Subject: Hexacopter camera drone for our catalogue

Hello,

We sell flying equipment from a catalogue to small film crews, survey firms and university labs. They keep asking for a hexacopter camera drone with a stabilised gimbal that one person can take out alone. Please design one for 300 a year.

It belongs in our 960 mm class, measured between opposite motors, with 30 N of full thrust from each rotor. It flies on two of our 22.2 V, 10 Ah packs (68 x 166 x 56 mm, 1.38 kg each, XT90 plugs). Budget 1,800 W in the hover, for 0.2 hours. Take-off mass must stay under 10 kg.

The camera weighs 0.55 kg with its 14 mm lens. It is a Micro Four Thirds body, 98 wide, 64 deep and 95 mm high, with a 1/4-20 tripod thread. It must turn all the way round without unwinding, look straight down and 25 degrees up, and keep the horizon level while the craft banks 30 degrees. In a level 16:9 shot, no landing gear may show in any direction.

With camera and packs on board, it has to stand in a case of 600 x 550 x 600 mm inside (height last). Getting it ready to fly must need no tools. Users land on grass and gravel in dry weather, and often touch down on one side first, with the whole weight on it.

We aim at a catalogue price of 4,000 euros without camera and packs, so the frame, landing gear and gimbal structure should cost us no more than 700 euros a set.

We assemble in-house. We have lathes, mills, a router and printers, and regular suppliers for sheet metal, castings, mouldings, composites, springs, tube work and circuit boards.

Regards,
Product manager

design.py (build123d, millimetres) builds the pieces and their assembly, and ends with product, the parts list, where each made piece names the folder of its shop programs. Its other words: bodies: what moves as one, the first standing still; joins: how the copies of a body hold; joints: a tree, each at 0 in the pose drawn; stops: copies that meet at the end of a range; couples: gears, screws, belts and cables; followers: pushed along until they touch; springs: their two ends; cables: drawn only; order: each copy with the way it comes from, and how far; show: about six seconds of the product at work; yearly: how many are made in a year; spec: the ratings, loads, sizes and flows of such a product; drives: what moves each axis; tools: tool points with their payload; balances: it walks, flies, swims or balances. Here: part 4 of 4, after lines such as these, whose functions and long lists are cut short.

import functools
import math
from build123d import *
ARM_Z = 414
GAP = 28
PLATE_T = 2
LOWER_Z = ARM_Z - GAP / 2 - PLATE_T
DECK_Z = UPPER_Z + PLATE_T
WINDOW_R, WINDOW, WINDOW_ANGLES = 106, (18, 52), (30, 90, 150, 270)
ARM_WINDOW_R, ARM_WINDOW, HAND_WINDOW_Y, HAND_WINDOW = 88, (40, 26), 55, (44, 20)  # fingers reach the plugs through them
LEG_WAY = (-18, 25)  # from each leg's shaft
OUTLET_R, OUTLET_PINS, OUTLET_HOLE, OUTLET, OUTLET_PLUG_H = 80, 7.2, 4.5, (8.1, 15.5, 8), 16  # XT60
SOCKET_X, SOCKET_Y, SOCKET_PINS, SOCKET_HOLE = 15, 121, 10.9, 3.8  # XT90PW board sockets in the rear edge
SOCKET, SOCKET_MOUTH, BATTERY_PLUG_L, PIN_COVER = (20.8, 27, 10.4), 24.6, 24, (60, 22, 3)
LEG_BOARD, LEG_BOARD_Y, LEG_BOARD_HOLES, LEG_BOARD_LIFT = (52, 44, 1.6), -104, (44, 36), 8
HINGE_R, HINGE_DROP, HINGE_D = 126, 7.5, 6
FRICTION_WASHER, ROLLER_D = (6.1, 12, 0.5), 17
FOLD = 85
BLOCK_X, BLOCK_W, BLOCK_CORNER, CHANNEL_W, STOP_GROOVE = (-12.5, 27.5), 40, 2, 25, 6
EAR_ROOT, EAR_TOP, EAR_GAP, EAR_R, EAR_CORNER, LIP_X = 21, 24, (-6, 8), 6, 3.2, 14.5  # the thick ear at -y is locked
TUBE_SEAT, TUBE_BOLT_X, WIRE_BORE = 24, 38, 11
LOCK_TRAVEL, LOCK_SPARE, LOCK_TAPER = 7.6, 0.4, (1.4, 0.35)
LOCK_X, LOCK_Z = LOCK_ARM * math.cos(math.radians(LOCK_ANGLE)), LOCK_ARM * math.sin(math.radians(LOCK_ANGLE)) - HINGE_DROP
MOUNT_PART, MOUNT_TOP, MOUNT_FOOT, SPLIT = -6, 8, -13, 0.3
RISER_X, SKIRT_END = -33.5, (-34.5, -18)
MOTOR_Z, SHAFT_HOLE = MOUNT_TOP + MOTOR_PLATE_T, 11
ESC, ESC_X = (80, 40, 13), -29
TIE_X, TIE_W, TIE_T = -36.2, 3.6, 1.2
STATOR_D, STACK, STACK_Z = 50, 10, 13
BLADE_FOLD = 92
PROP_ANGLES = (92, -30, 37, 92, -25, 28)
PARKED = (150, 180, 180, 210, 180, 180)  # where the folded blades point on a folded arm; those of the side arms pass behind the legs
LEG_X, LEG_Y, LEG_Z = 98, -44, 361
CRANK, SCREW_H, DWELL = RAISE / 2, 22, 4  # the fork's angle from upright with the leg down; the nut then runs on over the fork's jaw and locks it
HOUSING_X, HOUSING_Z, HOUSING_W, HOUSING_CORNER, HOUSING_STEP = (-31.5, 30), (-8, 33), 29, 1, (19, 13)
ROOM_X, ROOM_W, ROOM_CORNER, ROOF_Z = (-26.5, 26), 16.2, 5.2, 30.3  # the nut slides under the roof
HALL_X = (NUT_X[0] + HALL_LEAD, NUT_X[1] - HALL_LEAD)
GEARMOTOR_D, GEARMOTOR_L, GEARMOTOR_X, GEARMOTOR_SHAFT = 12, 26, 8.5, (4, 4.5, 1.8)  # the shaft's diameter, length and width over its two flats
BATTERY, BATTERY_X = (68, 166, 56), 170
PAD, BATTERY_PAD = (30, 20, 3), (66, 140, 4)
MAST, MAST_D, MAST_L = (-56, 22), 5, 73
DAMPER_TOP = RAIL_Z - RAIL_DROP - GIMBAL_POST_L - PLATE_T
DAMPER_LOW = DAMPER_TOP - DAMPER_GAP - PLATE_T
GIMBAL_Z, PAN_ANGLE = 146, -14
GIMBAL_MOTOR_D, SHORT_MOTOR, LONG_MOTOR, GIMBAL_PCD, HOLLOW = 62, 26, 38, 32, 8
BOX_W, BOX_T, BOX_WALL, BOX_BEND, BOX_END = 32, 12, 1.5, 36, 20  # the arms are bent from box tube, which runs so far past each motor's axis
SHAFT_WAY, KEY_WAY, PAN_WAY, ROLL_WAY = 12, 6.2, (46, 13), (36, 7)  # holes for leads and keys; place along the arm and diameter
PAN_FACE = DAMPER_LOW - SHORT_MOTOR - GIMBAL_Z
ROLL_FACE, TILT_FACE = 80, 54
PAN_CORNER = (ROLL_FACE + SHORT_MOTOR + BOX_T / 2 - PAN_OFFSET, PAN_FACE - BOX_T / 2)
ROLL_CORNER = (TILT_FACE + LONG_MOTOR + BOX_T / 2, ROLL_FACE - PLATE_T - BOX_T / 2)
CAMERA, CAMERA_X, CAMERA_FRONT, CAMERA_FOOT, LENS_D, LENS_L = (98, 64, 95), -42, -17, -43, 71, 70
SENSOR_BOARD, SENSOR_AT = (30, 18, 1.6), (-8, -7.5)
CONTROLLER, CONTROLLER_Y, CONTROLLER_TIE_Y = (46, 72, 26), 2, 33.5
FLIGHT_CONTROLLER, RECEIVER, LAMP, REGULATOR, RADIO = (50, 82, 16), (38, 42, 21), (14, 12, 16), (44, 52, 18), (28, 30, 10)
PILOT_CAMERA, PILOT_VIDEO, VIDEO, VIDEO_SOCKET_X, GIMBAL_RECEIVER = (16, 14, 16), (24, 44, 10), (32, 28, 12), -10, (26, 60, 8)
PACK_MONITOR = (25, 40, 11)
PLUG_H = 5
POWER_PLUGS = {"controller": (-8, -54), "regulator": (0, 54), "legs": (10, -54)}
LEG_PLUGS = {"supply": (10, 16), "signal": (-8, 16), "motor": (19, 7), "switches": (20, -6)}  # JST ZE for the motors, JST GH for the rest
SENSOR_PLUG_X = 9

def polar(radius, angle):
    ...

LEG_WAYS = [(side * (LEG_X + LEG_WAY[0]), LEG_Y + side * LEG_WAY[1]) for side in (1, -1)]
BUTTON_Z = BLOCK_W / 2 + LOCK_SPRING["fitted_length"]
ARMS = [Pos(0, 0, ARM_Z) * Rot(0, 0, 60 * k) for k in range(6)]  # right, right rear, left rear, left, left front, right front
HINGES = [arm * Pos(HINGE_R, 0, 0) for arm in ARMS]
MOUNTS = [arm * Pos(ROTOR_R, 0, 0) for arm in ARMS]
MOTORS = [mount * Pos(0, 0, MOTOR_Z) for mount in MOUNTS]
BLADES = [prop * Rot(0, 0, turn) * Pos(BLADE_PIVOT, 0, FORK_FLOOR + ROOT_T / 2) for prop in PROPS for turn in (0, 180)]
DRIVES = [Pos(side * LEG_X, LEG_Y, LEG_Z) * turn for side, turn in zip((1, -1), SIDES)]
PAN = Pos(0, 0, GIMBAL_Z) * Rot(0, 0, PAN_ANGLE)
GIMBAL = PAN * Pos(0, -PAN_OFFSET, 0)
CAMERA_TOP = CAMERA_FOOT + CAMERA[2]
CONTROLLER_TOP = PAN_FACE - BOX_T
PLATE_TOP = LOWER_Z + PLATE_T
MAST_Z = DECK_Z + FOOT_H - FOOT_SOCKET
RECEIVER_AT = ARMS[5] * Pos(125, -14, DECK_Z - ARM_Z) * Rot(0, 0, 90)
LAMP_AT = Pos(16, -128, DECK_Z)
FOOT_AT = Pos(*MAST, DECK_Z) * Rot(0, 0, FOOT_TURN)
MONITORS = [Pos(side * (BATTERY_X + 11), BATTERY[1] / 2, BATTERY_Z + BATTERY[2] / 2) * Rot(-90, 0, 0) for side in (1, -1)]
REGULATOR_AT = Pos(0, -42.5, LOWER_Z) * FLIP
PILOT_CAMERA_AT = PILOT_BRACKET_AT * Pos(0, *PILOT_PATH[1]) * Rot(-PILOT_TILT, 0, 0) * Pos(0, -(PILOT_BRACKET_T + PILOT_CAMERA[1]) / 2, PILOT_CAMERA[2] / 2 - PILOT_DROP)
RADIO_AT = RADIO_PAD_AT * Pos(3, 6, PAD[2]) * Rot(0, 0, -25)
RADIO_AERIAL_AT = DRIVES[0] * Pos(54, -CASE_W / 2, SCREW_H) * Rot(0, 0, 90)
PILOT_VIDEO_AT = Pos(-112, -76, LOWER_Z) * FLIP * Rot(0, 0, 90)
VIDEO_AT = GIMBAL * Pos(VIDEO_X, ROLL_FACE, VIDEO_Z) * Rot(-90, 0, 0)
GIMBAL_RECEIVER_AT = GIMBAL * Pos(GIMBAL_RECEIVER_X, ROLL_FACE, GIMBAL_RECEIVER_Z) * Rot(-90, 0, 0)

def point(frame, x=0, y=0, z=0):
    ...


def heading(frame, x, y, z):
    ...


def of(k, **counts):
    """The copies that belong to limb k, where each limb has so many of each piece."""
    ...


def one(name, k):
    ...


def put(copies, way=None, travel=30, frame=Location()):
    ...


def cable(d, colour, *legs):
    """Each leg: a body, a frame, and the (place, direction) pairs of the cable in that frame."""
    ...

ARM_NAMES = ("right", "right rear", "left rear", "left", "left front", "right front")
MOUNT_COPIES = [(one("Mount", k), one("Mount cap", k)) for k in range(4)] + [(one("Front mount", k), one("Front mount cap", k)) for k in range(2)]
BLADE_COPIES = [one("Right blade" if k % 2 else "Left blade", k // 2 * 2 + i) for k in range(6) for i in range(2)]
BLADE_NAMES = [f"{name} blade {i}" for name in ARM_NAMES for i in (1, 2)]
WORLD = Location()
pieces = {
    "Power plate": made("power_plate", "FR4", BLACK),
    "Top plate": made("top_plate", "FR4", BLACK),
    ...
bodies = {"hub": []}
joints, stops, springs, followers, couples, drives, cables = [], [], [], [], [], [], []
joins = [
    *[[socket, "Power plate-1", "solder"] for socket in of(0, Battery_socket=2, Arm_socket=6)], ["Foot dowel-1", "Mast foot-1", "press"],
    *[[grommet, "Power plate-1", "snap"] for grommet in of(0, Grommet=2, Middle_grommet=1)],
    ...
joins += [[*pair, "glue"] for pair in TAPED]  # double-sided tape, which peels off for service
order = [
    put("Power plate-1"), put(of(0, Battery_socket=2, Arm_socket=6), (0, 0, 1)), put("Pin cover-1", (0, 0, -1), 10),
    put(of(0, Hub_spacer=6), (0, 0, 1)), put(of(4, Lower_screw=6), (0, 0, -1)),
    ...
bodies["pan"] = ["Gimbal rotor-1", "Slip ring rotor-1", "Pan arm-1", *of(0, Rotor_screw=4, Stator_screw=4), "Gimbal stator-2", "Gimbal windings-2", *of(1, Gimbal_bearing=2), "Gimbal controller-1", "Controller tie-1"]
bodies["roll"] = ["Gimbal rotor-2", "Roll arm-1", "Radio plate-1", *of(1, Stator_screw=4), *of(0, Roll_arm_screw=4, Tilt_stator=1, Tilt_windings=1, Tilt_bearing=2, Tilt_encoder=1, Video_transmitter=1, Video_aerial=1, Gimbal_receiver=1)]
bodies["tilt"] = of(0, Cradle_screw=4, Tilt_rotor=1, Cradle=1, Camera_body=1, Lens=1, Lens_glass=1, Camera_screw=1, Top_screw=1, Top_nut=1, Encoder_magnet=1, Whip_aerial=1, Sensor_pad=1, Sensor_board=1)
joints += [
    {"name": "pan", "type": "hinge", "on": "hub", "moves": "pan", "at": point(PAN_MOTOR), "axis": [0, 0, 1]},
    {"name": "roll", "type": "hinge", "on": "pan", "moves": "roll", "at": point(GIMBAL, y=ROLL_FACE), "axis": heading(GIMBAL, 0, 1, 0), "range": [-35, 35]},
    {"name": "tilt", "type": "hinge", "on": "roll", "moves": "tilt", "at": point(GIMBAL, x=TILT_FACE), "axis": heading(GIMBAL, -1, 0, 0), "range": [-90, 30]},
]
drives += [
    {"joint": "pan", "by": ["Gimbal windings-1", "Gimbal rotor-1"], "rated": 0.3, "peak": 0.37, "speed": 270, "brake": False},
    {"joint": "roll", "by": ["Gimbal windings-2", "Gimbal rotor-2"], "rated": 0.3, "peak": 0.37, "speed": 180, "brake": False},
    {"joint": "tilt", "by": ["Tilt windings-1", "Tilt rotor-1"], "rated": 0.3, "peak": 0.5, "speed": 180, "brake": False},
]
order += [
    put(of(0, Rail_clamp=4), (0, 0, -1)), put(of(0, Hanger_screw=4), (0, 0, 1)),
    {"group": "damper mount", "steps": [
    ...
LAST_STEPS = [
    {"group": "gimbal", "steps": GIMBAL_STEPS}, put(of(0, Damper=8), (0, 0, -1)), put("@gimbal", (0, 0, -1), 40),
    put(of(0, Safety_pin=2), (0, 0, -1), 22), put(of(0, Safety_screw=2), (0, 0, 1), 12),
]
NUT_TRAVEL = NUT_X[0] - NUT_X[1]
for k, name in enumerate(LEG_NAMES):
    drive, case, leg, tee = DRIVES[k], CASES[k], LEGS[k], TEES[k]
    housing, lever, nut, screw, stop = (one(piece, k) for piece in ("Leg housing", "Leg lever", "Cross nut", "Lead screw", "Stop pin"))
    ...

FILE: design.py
# The arms and rotors. The hinge nut draws the block's cheeks onto the friction washers, so the arm has no play and folds gently; the lock pin is greased.
for k, name in enumerate(ARM_NAMES):
    hinge, (mount, cap) = HINGES[k], MOUNT_COPIES[k]
    block, sleeve, pin, tube, hub = (one(piece, k) for piece in ("Hinge block", "Root sleeve", "Lock pin", "Arm tube", "Propeller hub"))
    arm, lock, rotor = f"{name} arm", f"{name} lock", f"{name} rotor"
    bodies[arm] = [mount, cap, *of(k, Root_sleeve=1, Friction_washer=2, Arm_tube=1, Tube_bolt=1, Tube_nut=1, Cap_screw=4, Motor_plate=1, Plate_screw=4, Motor_screw=4, Speed_controller=1, Arm_tie=1, Motor_base=1, Motor_windings=1, Motor_bearing=2)]
    bodies[lock] = of(k, Lock_pin=1, Lock_clip=1)
    bodies[rotor] = of(k, Motor_bell=1, Propeller_hub=1, Hub_screw=2, Spinner=1, Blade_screw=2)
    parked = (PARKED[k] - 90 - PROP_ANGLES[k] + 60 * k + 180) % 360 - 180
    joints += [
        {"name": arm, "type": "hinge", "on": "hub", "moves": arm, "at": point(hinge, z=-HINGE_DROP), "axis": heading(hinge, 0, 1, 0), "range": [0, FOLD], "holds_by": [pin, sleeve],
         "after": {lock: LOCK_TRAVEL, BLADE_NAMES[2 * k]: 90, BLADE_NAMES[2 * k + 1]: -90, rotor: parked}},
        {"name": lock, "type": "slide", "on": "hub", "moves": lock, "at": point(hinge, LOCK_X, 0, LOCK_Z), "axis": heading(hinge, 0, -1, 0), "range": [0, LOCK_TRAVEL]},
        {"name": rotor, "type": "hinge", "on": arm, "moves": rotor, "at": point(MOTORS[k], z=STACK_Z), "axis": [0, 0, 1]},
    ]
    stops += [
        {"joint": arm, "at": 0, "between": [sleeve, block]}, {"joint": arm, "at": FOLD, "between": [sleeve, block]},
        {"joint": lock, "at": 0, "between": [one("Lock clip", k), block]}, {"joint": lock, "at": LOCK_TRAVEL, "between": [pin, block]},
    ]
    springs.append({"copy": one("Lock spring", k), "from": ["hub", point(hinge, LOCK_X, BLOCK_W / 2, LOCK_Z)], "to": [lock, point(hinge, LOCK_X, BUTTON_Z, LOCK_Z)]})
    drives.append({"joint": rotor, "by": of(k, Motor_windings=1, Motor_bell=1), "rated": 0.47, "peak": 0.84, "speed": 45300, "brake": False})  # the speed without a propeller; 30 N of thrust come at 5,500 rpm, where the current limit holds it
    joins += [[tube, sleeve, "glue"], [mount, tube, "clamp"], [cap, tube, "clamp"], [one("Arm tie", k), cap, "tie"], [one("Arm tie", k), one("Speed controller", k), "tie"]]
    blade_steps = []
    for i in (2 * k, 2 * k + 1):
        blade = BLADE_COPIES[i]
        bodies[BLADE_NAMES[i]] = [blade]
        joints.append({"name": BLADE_NAMES[i], "type": "hinge", "on": rotor, "moves": BLADE_NAMES[i], "at": point(BLADES[i]), "axis": [0, 0, 1], "range": [-BLADE_FOLD, BLADE_FOLD], "holds_by": [hub, blade]})
        stops += [{"joint": BLADE_NAMES[i], "at": end, "between": [blade, hub]} for end in (-BLADE_FOLD, BLADE_FOLD)]
        blade_steps.append(put(blade, (1, 0, 0), 20, BLADES[i]))
    order += [
        {"group": f"{name} hinge bolt", "steps": [put(one("Hinge bolt", k)), *[put(spring, (0, 1, 0), 52, hinge) for spring in of(k, Disc_spring=2)[::-1]]]},
        {"group": arm, "steps": [
            put(sleeve), put(tube, (1, 0, 0), 32, hinge), put(one("Tube bolt", k), (0, 1, 0), 32, hinge), put(one("Tube nut", k), (0, -1, 0), 10, hinge),
            put(one("Friction washer", 2 * k), (0, 1, 0), 5, hinge), put(one("Friction washer", 2 * k + 1), (0, -1, 0), 5, hinge), put(one("Wire roller", k), (0, 0, -1), 20),
            put(block, (0, 0, 1)), put(f"@{name} hinge bolt", (0, -1, 0), 52, hinge), put(one("Hinge nut", k), (0, 1, 0), 10, hinge),
            put(one("Lock spring", k), (0, 1, 0), 12, hinge), put(pin, (0, 1, 0), 60, hinge), put(one("Lock clip", k), (0, 0, 1), 12),
            put(cap, (0, 0, 1)), put(mount, (0, 0, -1)), put(of(k, Cap_screw=4), (0, 0, 1), 16),
            put(one("Motor plate", k), (0, 0, 1)), put(of(k, Plate_screw=4), (0, 0, 1), 16),
            put(of(k, Motor_base=1, Motor_windings=1, Motor_bearing=2, Motor_bell=1), (0, 0, 1)), put(of(k, Motor_screw=4), (0, 0, -1), 20),
            put(one("Speed controller", k), (0, 0, -1)), {"put": [one("Arm tie", k)], "in_place": "tied"},
            put(hub, (0, 0, 1)), put(one("Spinner", k), (0, 0, 1), 10), put(of(k, Hub_screw=2), (0, 0, 1), 28), *blade_steps, put(of(k, Blade_screw=2), (0, 0, 1), 16)]},
        put(f"@{arm}", (0, 0, 1), 40), put(of(k, Lower_screw=4), (0, 0, -1), 12),
    ]

order += [
    {"group": "mast foot", "steps": [put("Mast foot-1"), put("Foot dowel-1", (0, 0, -1), 8)]},
    {"group": "deck", "steps": [put("Top plate-1"), put("@mast foot", (0, 0, 1)), put("Mast screw-1", (0, 0, -1), 12)]},
    put("@deck", (0, 0, 1)), put(of(0, Upper_screw=22, Leg_screw=8), (0, 0, 1), 12), put(of(0, Arm_plug=6), (0, 0, 1), 24), put(of(0, Cover_post=4), (0, 0, 1), 12),
    put(of(0, Tray_spacer=8), (0, 0, 1)), put(of(0, Tray_saddle=2), (0, 0, 1)), put(of(0, Battery_tray=2), (0, 0, 1)), put(of(0, Tray_screw=8, Saddle_screw=4), (0, 0, 1), 20), put(of(0, Tray_nut=4), (0, 0, -1), 8),
    *LAST_STEPS,
    put("Foam pad-4", (0, 1, 0), 10), put("Telemetry radio-1", (0, 1, 0), 10), put("Telemetry aerial-1", (0, -1, 0), 10),
    put(of(0, Pilot_video_transmitter=1, Pilot_bracket=1), (0, 0, -1), 15), put("Pilot camera-1", (0, -1, 0), 15, PILOT_CAMERA_AT), put("Pilot video aerial-1", (-1, 0, 0), 10),
    put(of(0, Foam_pad=3, Status_lamp=1, Battery_pad=2), (0, 0, 1)), put(of(0, Flight_controller=1, Receiver=1), (0, 0, 1)),
    put("Cover-1", (0, 0, 1), 80), put(of(0, Cover_screw=4), (0, 0, 1), 10),
    {"group": "antenna", "steps": [put("Mast-1"), put("Satellite antenna-1", (0, 0, 1), 12)]}, put("@antenna", (0, 0, 1), 50), put("Mast set screw-1", (1, 0, 0), 8, FOOT_AT),
    put(of(0, Battery=2), (0, 0, 1)), put(of(0, Pack_monitor=2), (0, 1, 0), 10),
    {"put": of(0, Battery_strap=4), "in_place": "threaded"}, put(of(0, Battery_plug=2), (0, 1, 0), 20),
]

# Supply rails, and what the cables reach
# 22.2 V, rated 81 A lasting and 180 A at peak, from the two packs through their XT90-S plugs at the rear edge, which also switch it, into the power plate. Every outlet is fused:
#     40 A to the XT60 socket of each of six speed controllers, which hold their motors to 30 A (a red and a black wire, a signal lead from the flight controller, three phases);
#     5 A to the regulator; 2 A to the 5 V converter; 1 A to the leg board, whose two bridges hold the gearmotors to 0.3 A and stop them at the four Hall switches, or after 8 s.
# 5 V, 1.5 A, from the power plate's converter: flight controller, and from it satellite antenna, receiver, status lamp and telemetry radio.
# 12 V, 6 A, from the regulator: pilot camera and its transmitter; through four ways of the slip ring the gimbal controller, which drives the three gimbal motors,
#     reads their encoders and the sensor board, and feeds the gimbal's receiver and video transmitter.
#     The pan motor and its encoder take six more ways, and the last two bring the flight controller's heading.
# The packs have no cut-off, which would drop the craft: a monitor on each balance lead sounds at a low or hot cell, and the flight controller lands at low voltage.
# The pilot's arming switch stops the rotors through the flight controller; a lost radio link lowers the legs and starts a landing.
# Signal and supply leads of several cores are drawn as one, and their small plugs are left out
OUT, IN, LEFT, RIGHT, RISE, FALL = (1, 0, 0), (-1, 0, 0), (0, 1, 0), (0, -1, 0), (0, 0, 1), (0, 0, -1)
PLUG_Z, PILOT_TOP = PLATE_TOP + PLUG_H, DECK_Z + PAD[2] + FLIGHT_CONTROLLER[2]
OUTLET_TOP, OVER_ROLLER = OUTLET[2] + OUTLET_PLUG_H - GAP / 2, ROLLER_D / 2 - HINGE_DROP
LEG_PLUG_AT = Pos(0, LEG_BOARD_Y, PLATE_TOP + LEG_BOARD_LIFT + LEG_BOARD[2] + PLUG_H)

ESC_END, ESC_MIDDLE, MOTOR_TABS = ESC_X + ESC[0] / 2, MOUNT_FOOT - ESC[2] / 2, HOUSING_X[1] + GEARMOTOR_X + GEARMOTOR_L + 2
for k, name in enumerate(ARM_NAMES):
    arm, frame, hinge, mount = f"{name} arm", ARMS[k], HINGES[k], MOUNTS[k]
    for side, colour in ((1, "red"), (-1, "black")):
        cables.append(cable(3.3, colour,
            ("hub", frame, ((OUTLET_R, side * OUTLET_PINS / 2, OUTLET_TOP), RISE), ((OUTLET_R, side * 3.4, 18), RISE), ((OUTLET_R + 10.5, side * 3, 28.5), OUT),  # the loop gives what the fold takes
             ((OUTLET_R + 21, side * 2.4, 15), FALL), ((HINGE_R - 13, side * 1.8, OVER_ROLLER + 1.8), OUT), ((HINGE_R - 1, side * 1.8, OVER_ROLLER + 1.8), OUT)),
            (arm, hinge, ((EAR_ROOT, side * 1.8, -2.2), (1, 0, -0.2)), ((TUBE_BOLT_X, side * 2.6, -4.6), OUT)),
            (arm, mount, ((RISER_X, side * 2.6, -5.2), OUT), ((16, side * 2.4, 0.5), OUT), ((27, side * 2.4, -10), FALL), ((16, side * 2.4, ESC_MIDDLE), IN), ((ESC_END, side * 2.4, ESC_MIDDLE), IN))))
    cables.append(cable(1.6, "black",
        ("hub", frame, ((18, 0, PILOT_TOP - ARM_Z), RISE), ((38, 0, 49), OUT), ((OUTLET_R + 8, 8, 33), (1, 0, -0.5)), ((OUTLET_R + 21, 7, 14), FALL),
         ((HINGE_R - 13, 5, OVER_ROLLER + 1), OUT), ((HINGE_R - 1, 5, OVER_ROLLER + 1), OUT)),
        (arm, hinge, ((EAR_ROOT, 4.2, 0.4), (1, -0.1, 0)), ((TUBE_BOLT_X, 0, 3.5), OUT)),
        (arm, mount, ((-70, 0, -5.5), OUT), ((ESC_END + 3, 0, -5.5), OUT), ((ESC_END + 9, 0, -11.5), FALL), ((ESC_END, 0, -16.8), IN))))
    for i in range(3):
        lead = polar(STATOR_D / 2, 170 - 10 * i)
        cables.append(cable(2.6, "black", (arm, mount,
            ((ESC_X - ESC[0] / 2, 3 + 5 * i, ESC_MIDDLE), IN), ((-84 + i, 15 + 4 * i, -14 - i), (0, 0.7, 0.7)), ((-75, 22 + 2.5 * i, 5 - 4 * i), (0.7, 0, 0.7)),
            ((-56, 11 + 5 * i, 17 - 1.5 * i), (1, -0.45, 0.1)), ((TIE_X - 2, lead[1], 15.4), (1, 0, -0.1)), ((*lead, MOTOR_Z + 2.4), (1, 0, -0.1)))))
for side in (1, -1):
    for pole, colour in ((1, "red"), (-1, "black")):
        x, out = side * SOCKET_X + pole * SOCKET_PINS / 2, -side * pole
        cables.append(cable(5, colour, ("hub", WORLD,
            ((side * (152 + 4 * out), BATTERY[1] / 2, 464), LEFT), ((side * (116 + 3 * out), 150 + 2 * out, 450), (-side * 0.7, 0.7, -0.25)),
            ((side * (48 - 2 * out), 196 + 4 * out, 420), (-side, 0, -0.4)), ((x, SOCKET_Y + SOCKET_MOUTH + BATTERY_PLUG_L, PLATE_TOP + SOCKET[2] / 2), RIGHT))))
for k, side in enumerate((1, -1)):
    cables.append(cable(2.4, "white", ("hub", WORLD,
        ((side * 156, BATTERY[1] / 2, 484), LEFT), ((side * 161, BATTERY[1] / 2 + 10, 492), (side * 0.5, 0, 0.87)), ((side * 171, BATTERY[1] / 2 + 7, 501), (side, 0, 0))), ("hub", MONITORS[k], ((0, -PACK_MONITOR[1] / 2, 6), LEFT))))
    drive, (x, y) = DRIVES[k], LEG_WAY
    (turn_x, turn_y), turn_way = (((84, -50), LEFT), ((-66, -76), (-1, 0.5, 0)))[k]
    for d, colour, plug, shift, tail in (
            *[(1.2, colour, LEG_PLUGS["motor"], (-2, 1 + pole), [((-10, 27 + pole, 25), OUT), ((MOTOR_TABS + 2, 14 + 2 * pole, SCREW_H), OUT), ((MOTOR_TABS + 9, 7 + 2.5 * pole, SCREW_H), RIGHT), ((MOTOR_TABS, 3.5 * pole, SCREW_H), IN)])
              for pole, colour in ((1, "red"), (-1, "black"))],
            (1.2, "white", LEG_PLUGS["switches"], (2, 1), [((-6, 24, 26.5), OUT), ((5, 24, 24), OUT), ((HALL_X[0], ROOM_W / 2 + 8, SCREW_H), RIGHT)]),
            (1.2, "white", LEG_PLUGS["switches"], (1, -2), [((HALL_X[1], ROOM_W / 2 + 8, SCREW_H), RIGHT)])):
        cables.append(cable(d, colour,
            ("hub", LEG_PLUG_AT, ((side * plug[0], plug[1], 0), RISE), ((side * 31, 9 + shift[1], 7), (side, 0.4, 0))),
            ("hub", WORLD, ((side * 49, -85 + shift[1], 409), (side, 0.6, 0)), ((turn_x + shift[0], turn_y + shift[1], 409), turn_way)),
            ("hub", drive, ((x + shift[0], y + shift[1], LOWER_Z - LEG_Z + 1), FALL), *tail)))
FRONT_Y, PORT_Z = -FLIGHT_CONTROLLER[1] / 2, PILOT_TOP - 7
SLIP_RING_TOP, REGULATOR_Z, REGULATOR_BACK = DAMPER_LOW + PLATE_T + 16, LOWER_Z - 10, point(REGULATOR_AT, y=-REGULATOR[1] / 2)[1]
cables += [
    cable(2.4, "red", ("hub", WORLD, ((*POWER_PLUGS["controller"], PLUG_Z), RISE), ((-4, -HAND_WINDOW_Y, DECK_Z), RISE), ((0, FRONT_Y, PORT_Z), LEFT))),
    cable(3, "red", ("hub", WORLD, ((*POWER_PLUGS["regulator"], PLUG_Z + 5), RISE), ((0, 28, PLUG_Z + 17), RIGHT), ((0, 2, PLATE_TOP), FALL), ((0, REGULATOR_BACK, REGULATOR_Z), RIGHT))),
    cable(2, "red", ("hub", WORLD, ((*POWER_PLUGS["legs"], PLUG_Z), RISE), ((13, -72, 423), RIGHT)), ("hub", LEG_PLUG_AT, ((*LEG_PLUGS["supply"], 0), FALL))),
    cable(2, "red", ("hub", WORLD, ((-10, FRONT_Y, PORT_Z), RIGHT), ((-34, -66, 456), (-0.3, -1, 0)), ((-16, -WINDOW_R + 2, DECK_Z), (0.2, 0.4, -1))), ("hub", LEG_PLUG_AT, ((*LEG_PLUGS["signal"], 0), FALL))),
    cable(1.6, "black", ("hub", WORLD, ((12, FRONT_Y, PORT_Z), RIGHT)), ("hub", LAMP_AT, ((0, LAMP[1] / 2, 9), RIGHT))),
    cable(2, "black", ("hub", WORLD, ((FLIGHT_CONTROLLER[0] / 2, -26, PORT_Z), OUT)), ("hub", RECEIVER_AT, ((8, RECEIVER[1] / 2, 16), RIGHT))),
    cable(2, "black", ("hub", Pos(*MAST, 0), ((-13, 0, MAST_Z + MAST_L), FALL), ((-3.7, 0, 492), FALL), ((-3.7, 0, 484), FALL), ((6, 12, 466), (1, 0.3, -0.3))), ("hub", WORLD, ((-16, 34, PILOT_TOP), FALL))),
    cable(1.6, "black", ("hub", WORLD, ((FLIGHT_CONTROLLER[0] / 2, -8, PORT_Z), OUT), ((71, -8, DECK_Z), (0.3, -0.3, -1)), ((*LEG_WAYS[0], PLATE_TOP), FALL)), ("hub", RADIO_AT, ((0, -RADIO[1] / 2, 6), LEFT))),
    cable(1.2, "black", ("hub", RADIO_AT, ((RADIO[0] / 2, -8, 6), OUT)), ("hub", DRIVES[0], ((30, 23, 18), (1, 0, 0.2)), ((52, 17, 31), (0.3, -0.7, 0.6)), ((54, -4, 34), RIGHT)), ("hub", RADIO_AERIAL_AT, ((-2, 0, 6), FALL))),
    cable(2, "red", ("hub", REGULATOR_AT, ((-8, REGULATOR[1] / 2, 10), LEFT), ((-34, 52, 8), IN)), ("hub", PILOT_VIDEO_AT, ((4, -PILOT_VIDEO[1] / 2, 5), LEFT))),
    cable(1.6, "white", ("hub", PILOT_CAMERA_AT, ((-PILOT_CAMERA[0] / 2, 0, -8), IN)), ("hub", PILOT_VIDEO_AT, ((0, -PILOT_VIDEO[1] / 2, 5), LEFT))),
    cable(3, "black", ("hub", WORLD,
        ((-10, REGULATOR_BACK, REGULATOR_Z), LEFT), ((-22, 24, 372), (0, 0.3, -1)), ((-8, 34, DAMPER_TOP + 5), OUT), ((18, 16, DAMPER_TOP + 14), RISE), ((2, 4, DAMPER_TOP + 31), IN), ((-14, 0, DAMPER_TOP + 18), FALL), ((-4, 0, SLIP_RING_TOP), (0.7, 0, -0.7)))),
    cable(2, "black", ("hub", Pos(0, 0, DAMPER_LOW), ((0, 6.2, 10), LEFT), ((0, 44, 10), LEFT), ((0, 51, 3), FALL), ((0, 44, -4), RIGHT), ((0, GIMBAL_MOTOR_D / 2, -4), RIGHT))),
    cable(1.6, "white", ("hub", WORLD, ((10, -FRONT_Y, PORT_Z), LEFT), ((10, HAND_WINDOW_Y, DECK_Z), FALL), ((8, 30, 412), RIGHT), ((5, 2, PLATE_TOP), FALL), ((4, 0, SLIP_RING_TOP), FALL))),
]

# The gimbal's leads run inside its arms and through the hollow shafts
PORT_Y, PORT_LEVEL, BOX_X, BOX_Z = CONTROLLER_Y + CONTROLLER[1] / 2, CONTROLLER_TOP - 0.45 * CONTROLLER[2], CONTROLLER[0] / 2, CONTROLLER_TOP - 15
TILT_BACK, RIM = TILT_FACE + LONG_MOTOR, GIMBAL_MOTOR_D / 2


def up_the_pan_arm(x):
    """From the controller's rear socket into the pan arm, and round its bend."""
    return [((x, PORT_Y, PORT_LEVEL), LEFT), ((x, PAN_WAY[0], CONTROLLER_TOP - 2), RISE), ((x, PAN_CORNER[0] - BOX_BEND + 2, PAN_CORNER[1]), LEFT), ((x, PAN_CORNER[0], PAN_CORNER[1] - BOX_BEND), FALL)]


def along_the_roll_arm(z):
    return [((ROLL_CORNER[0] - BOX_BEND, ROLL_CORNER[1], z), OUT), ((ROLL_CORNER[0], ROLL_CORNER[1] - BOX_BEND, z), RIGHT), ((ROLL_CORNER[0] + 1, 0, z), RIGHT), ((ROLL_CORNER[0] + 1, -BOX_END, z), RIGHT)]


cables += [
    *[cable(2, "black", ("pan", PAN, ((x, -1, DAMPER_LOW - GIMBAL_Z + PLATE_T - 10), FALL), ((x, -1, PAN_FACE - 1), FALL), ((x, 6, PAN_CORNER[1] - 2), LEFT), ((x, PORT_Y, PAN_CORNER[1]), LEFT),
                         ((x, PAN_WAY[0], CONTROLLER_TOP - 3), FALL), ((x, PORT_Y, PORT_LEVEL), RIGHT))) for x in (-1.1, 1.1)],
    cable(2, "black", ("pan", PAN, *up_the_pan_arm(-4.4), ((-8, PAN_CORNER[0] + 2, -BOX_END), FALL), ((-8, PAN_CORNER[0] + 2, -RIM), FALL), ((-2, PAN_CORNER[0] - 4, -RIM - 9), (0.7, -0.7, 0)), ((4, PAN_CORNER[0] - 10, -RIM + 0.3), RISE))),
    *[cable(d, colour, ("pan", PAN, *up_the_pan_arm(x), ((dx, PAN_CORNER[0] + 2, dz + 8), FALL), ((dx, PAN_CORNER[0] - BOX_T / 2, dz), RIGHT)), ("roll", GIMBAL, ((dx, ROLL_FACE - PLATE_T, dz), RIGHT), *tail), *more)
      for d, colour, x, dx, dz, tail, *more in (
          (2, "black", 3.2, 1.2, -1.6, [((9, ROLL_CORNER[1] - 2, -2), OUT), *along_the_roll_arm(-8.5), ((ROLL_CORNER[0] + 1, -RIM, -8), RIGHT), ((TILT_BACK + 1, -RIM - 8, -4), (-0.8, 0, 0.6)), ((TILT_BACK - 6, -RIM, 0), LEFT)]),
          (1.2, "black", 5, 1.2, 0.4, [((9, ROLL_CORNER[1] - 2, 1), OUT), *along_the_roll_arm(8.5), ((TILT_BACK + BOX_T + 1, -BOX_END - 7, 5), (1, 0, -0.4)), ((TILT_BACK + BOX_T + 6, -4, 0), LEFT)]),
          (1.6, "red", -3, -0.6, 2, [((9, ROLL_CORNER[1] - 2, 4), OUT), ((ROLL_WAY[0], ROLL_CORNER[1], BOX_W / 2), RISE), ((40, ROLL_CORNER[1], 59), RISE), ((46, ROLL_FACE - 2, 69), (0.7, 0.7, 0))],
           ("roll", GIMBAL_RECEIVER_AT, ((-6, -GIMBAL_RECEIVER[1] / 2, 4), LEFT))),
          (1.6, "black", -5.4, -1.6, -0.6, [((-9, ROLL_CORNER[1] - 2, -1), IN), ((-BOX_END - 8, ROLL_CORNER[1], -2), IN), ((-42, ROLL_FACE, -14), (0, 0.5, -1))],
           ("roll", VIDEO_AT, ((-8, -VIDEO[1] / 2, 6), LEFT))))],
    cable(2, "black",  # the video lead passes close to the tilt axis, and hangs in a loop from there
          ("tilt", GIMBAL, ((CAMERA_X + CAMERA[0] / 2 - 1, 27, -4), OUT), ((20, 12, -10), RIGHT), ((30, -2, -10), OUT), ((40, 10, -10), LEFT)),
          ("roll", GIMBAL, ((34, 46, -14), LEFT), ((28, 58, 8), RISE), ((26, ROLL_CORNER[1], 25), LEFT), ((38, ROLL_FACE + 6, 8), FALL), ((26, ROLL_FACE + 6, -34), (-0.6, 0, -0.8))), ("roll", VIDEO_AT, ((VIDEO[0] / 2, 0, 6), IN))),
    *[cable(2.4, colour,  # the sensor's wires hang free in one loop across roll and tilt, 40 mm longer than their ends ever lie apart
        ("pan", PAN, ((BOX_X, y, BOX_Z + z), OUT), ((58, y - 4, BOX_Z + z - 2), (1, -0.3, -0.2))),
        ("pan", GIMBAL, ((82 + z, y - 14, 91), (0, -0.4, -1)), ((44, y - 30, 67 - z), (-1, 0.1, -0.25))),
        ("tilt", GIMBAL, ((SENSOR_AT[0] + SENSOR_PLUG_X + 3, SENSOR_AT[1] + y / 2 + 4, CAMERA_TOP + PAD[2] + 4), IN)))
      for colour, y, z in (("red", -11, 2), ("black", -8, -1.5), ("white", -5, 1))],
]

product = {
    "name": "Folding camera hexacopter, 960 mm, with raised legs and a three-axis gimbal",
    "yearly": 300,
    "pieces": pieces,
    "bodies": bodies,
    "joins": joins,
    "joints": joints,
    "stops": stops,
    "springs": springs,
    "followers": followers,
    "couples": couples,
    "drives": drives,
    "cables": cables,
    "order": order,
    "tools": [{"on": "Cradle-1", "at": point(GIMBAL, CAMERA_X, 0, 0), "payload_kg": 0.55}],
    "balances": True,
    "show": [
        {"move": {f"{name} rotor": 1440 * (-1) ** k for k, name in enumerate(ARM_NAMES)} | {"right nut": NUT_TRAVEL, "left nut": NUT_TRAVEL}, "seconds": 2, "steady": True},
        {"move": {f"{name} rotor": 2520 * (-1) ** k for k, name in enumerate(ARM_NAMES)} | {"pan": 70, "tilt": -90, "roll": 30}, "seconds": 1.5, "steady": True},
        {"move": {f"{name} rotor": 3600 * (-1) ** k for k, name in enumerate(ARM_NAMES)} | {"pan": -120, "tilt": 20, "roll": -30}, "seconds": 1.5, "steady": True},
        {"move": {f"{name} rotor": 5040 * (-1) ** k for k, name in enumerate(ARM_NAMES)} | {"right nut": 0, "left nut": 0, "pan": 0, "tilt": 0, "roll": 0}, "seconds": 2, "steady": True},
    ],
    "spec": {
        "grams": 8350,
        "volts": 22.2,
        "watts": 1800,
        "run_hours": 0.2,
        "loads": [{"on": "Motor plate-1", "newtons": 30, "way": [0, 0, 1], "at": point(MOTORS[0])}],  # one rotor at full thrust
    },
}
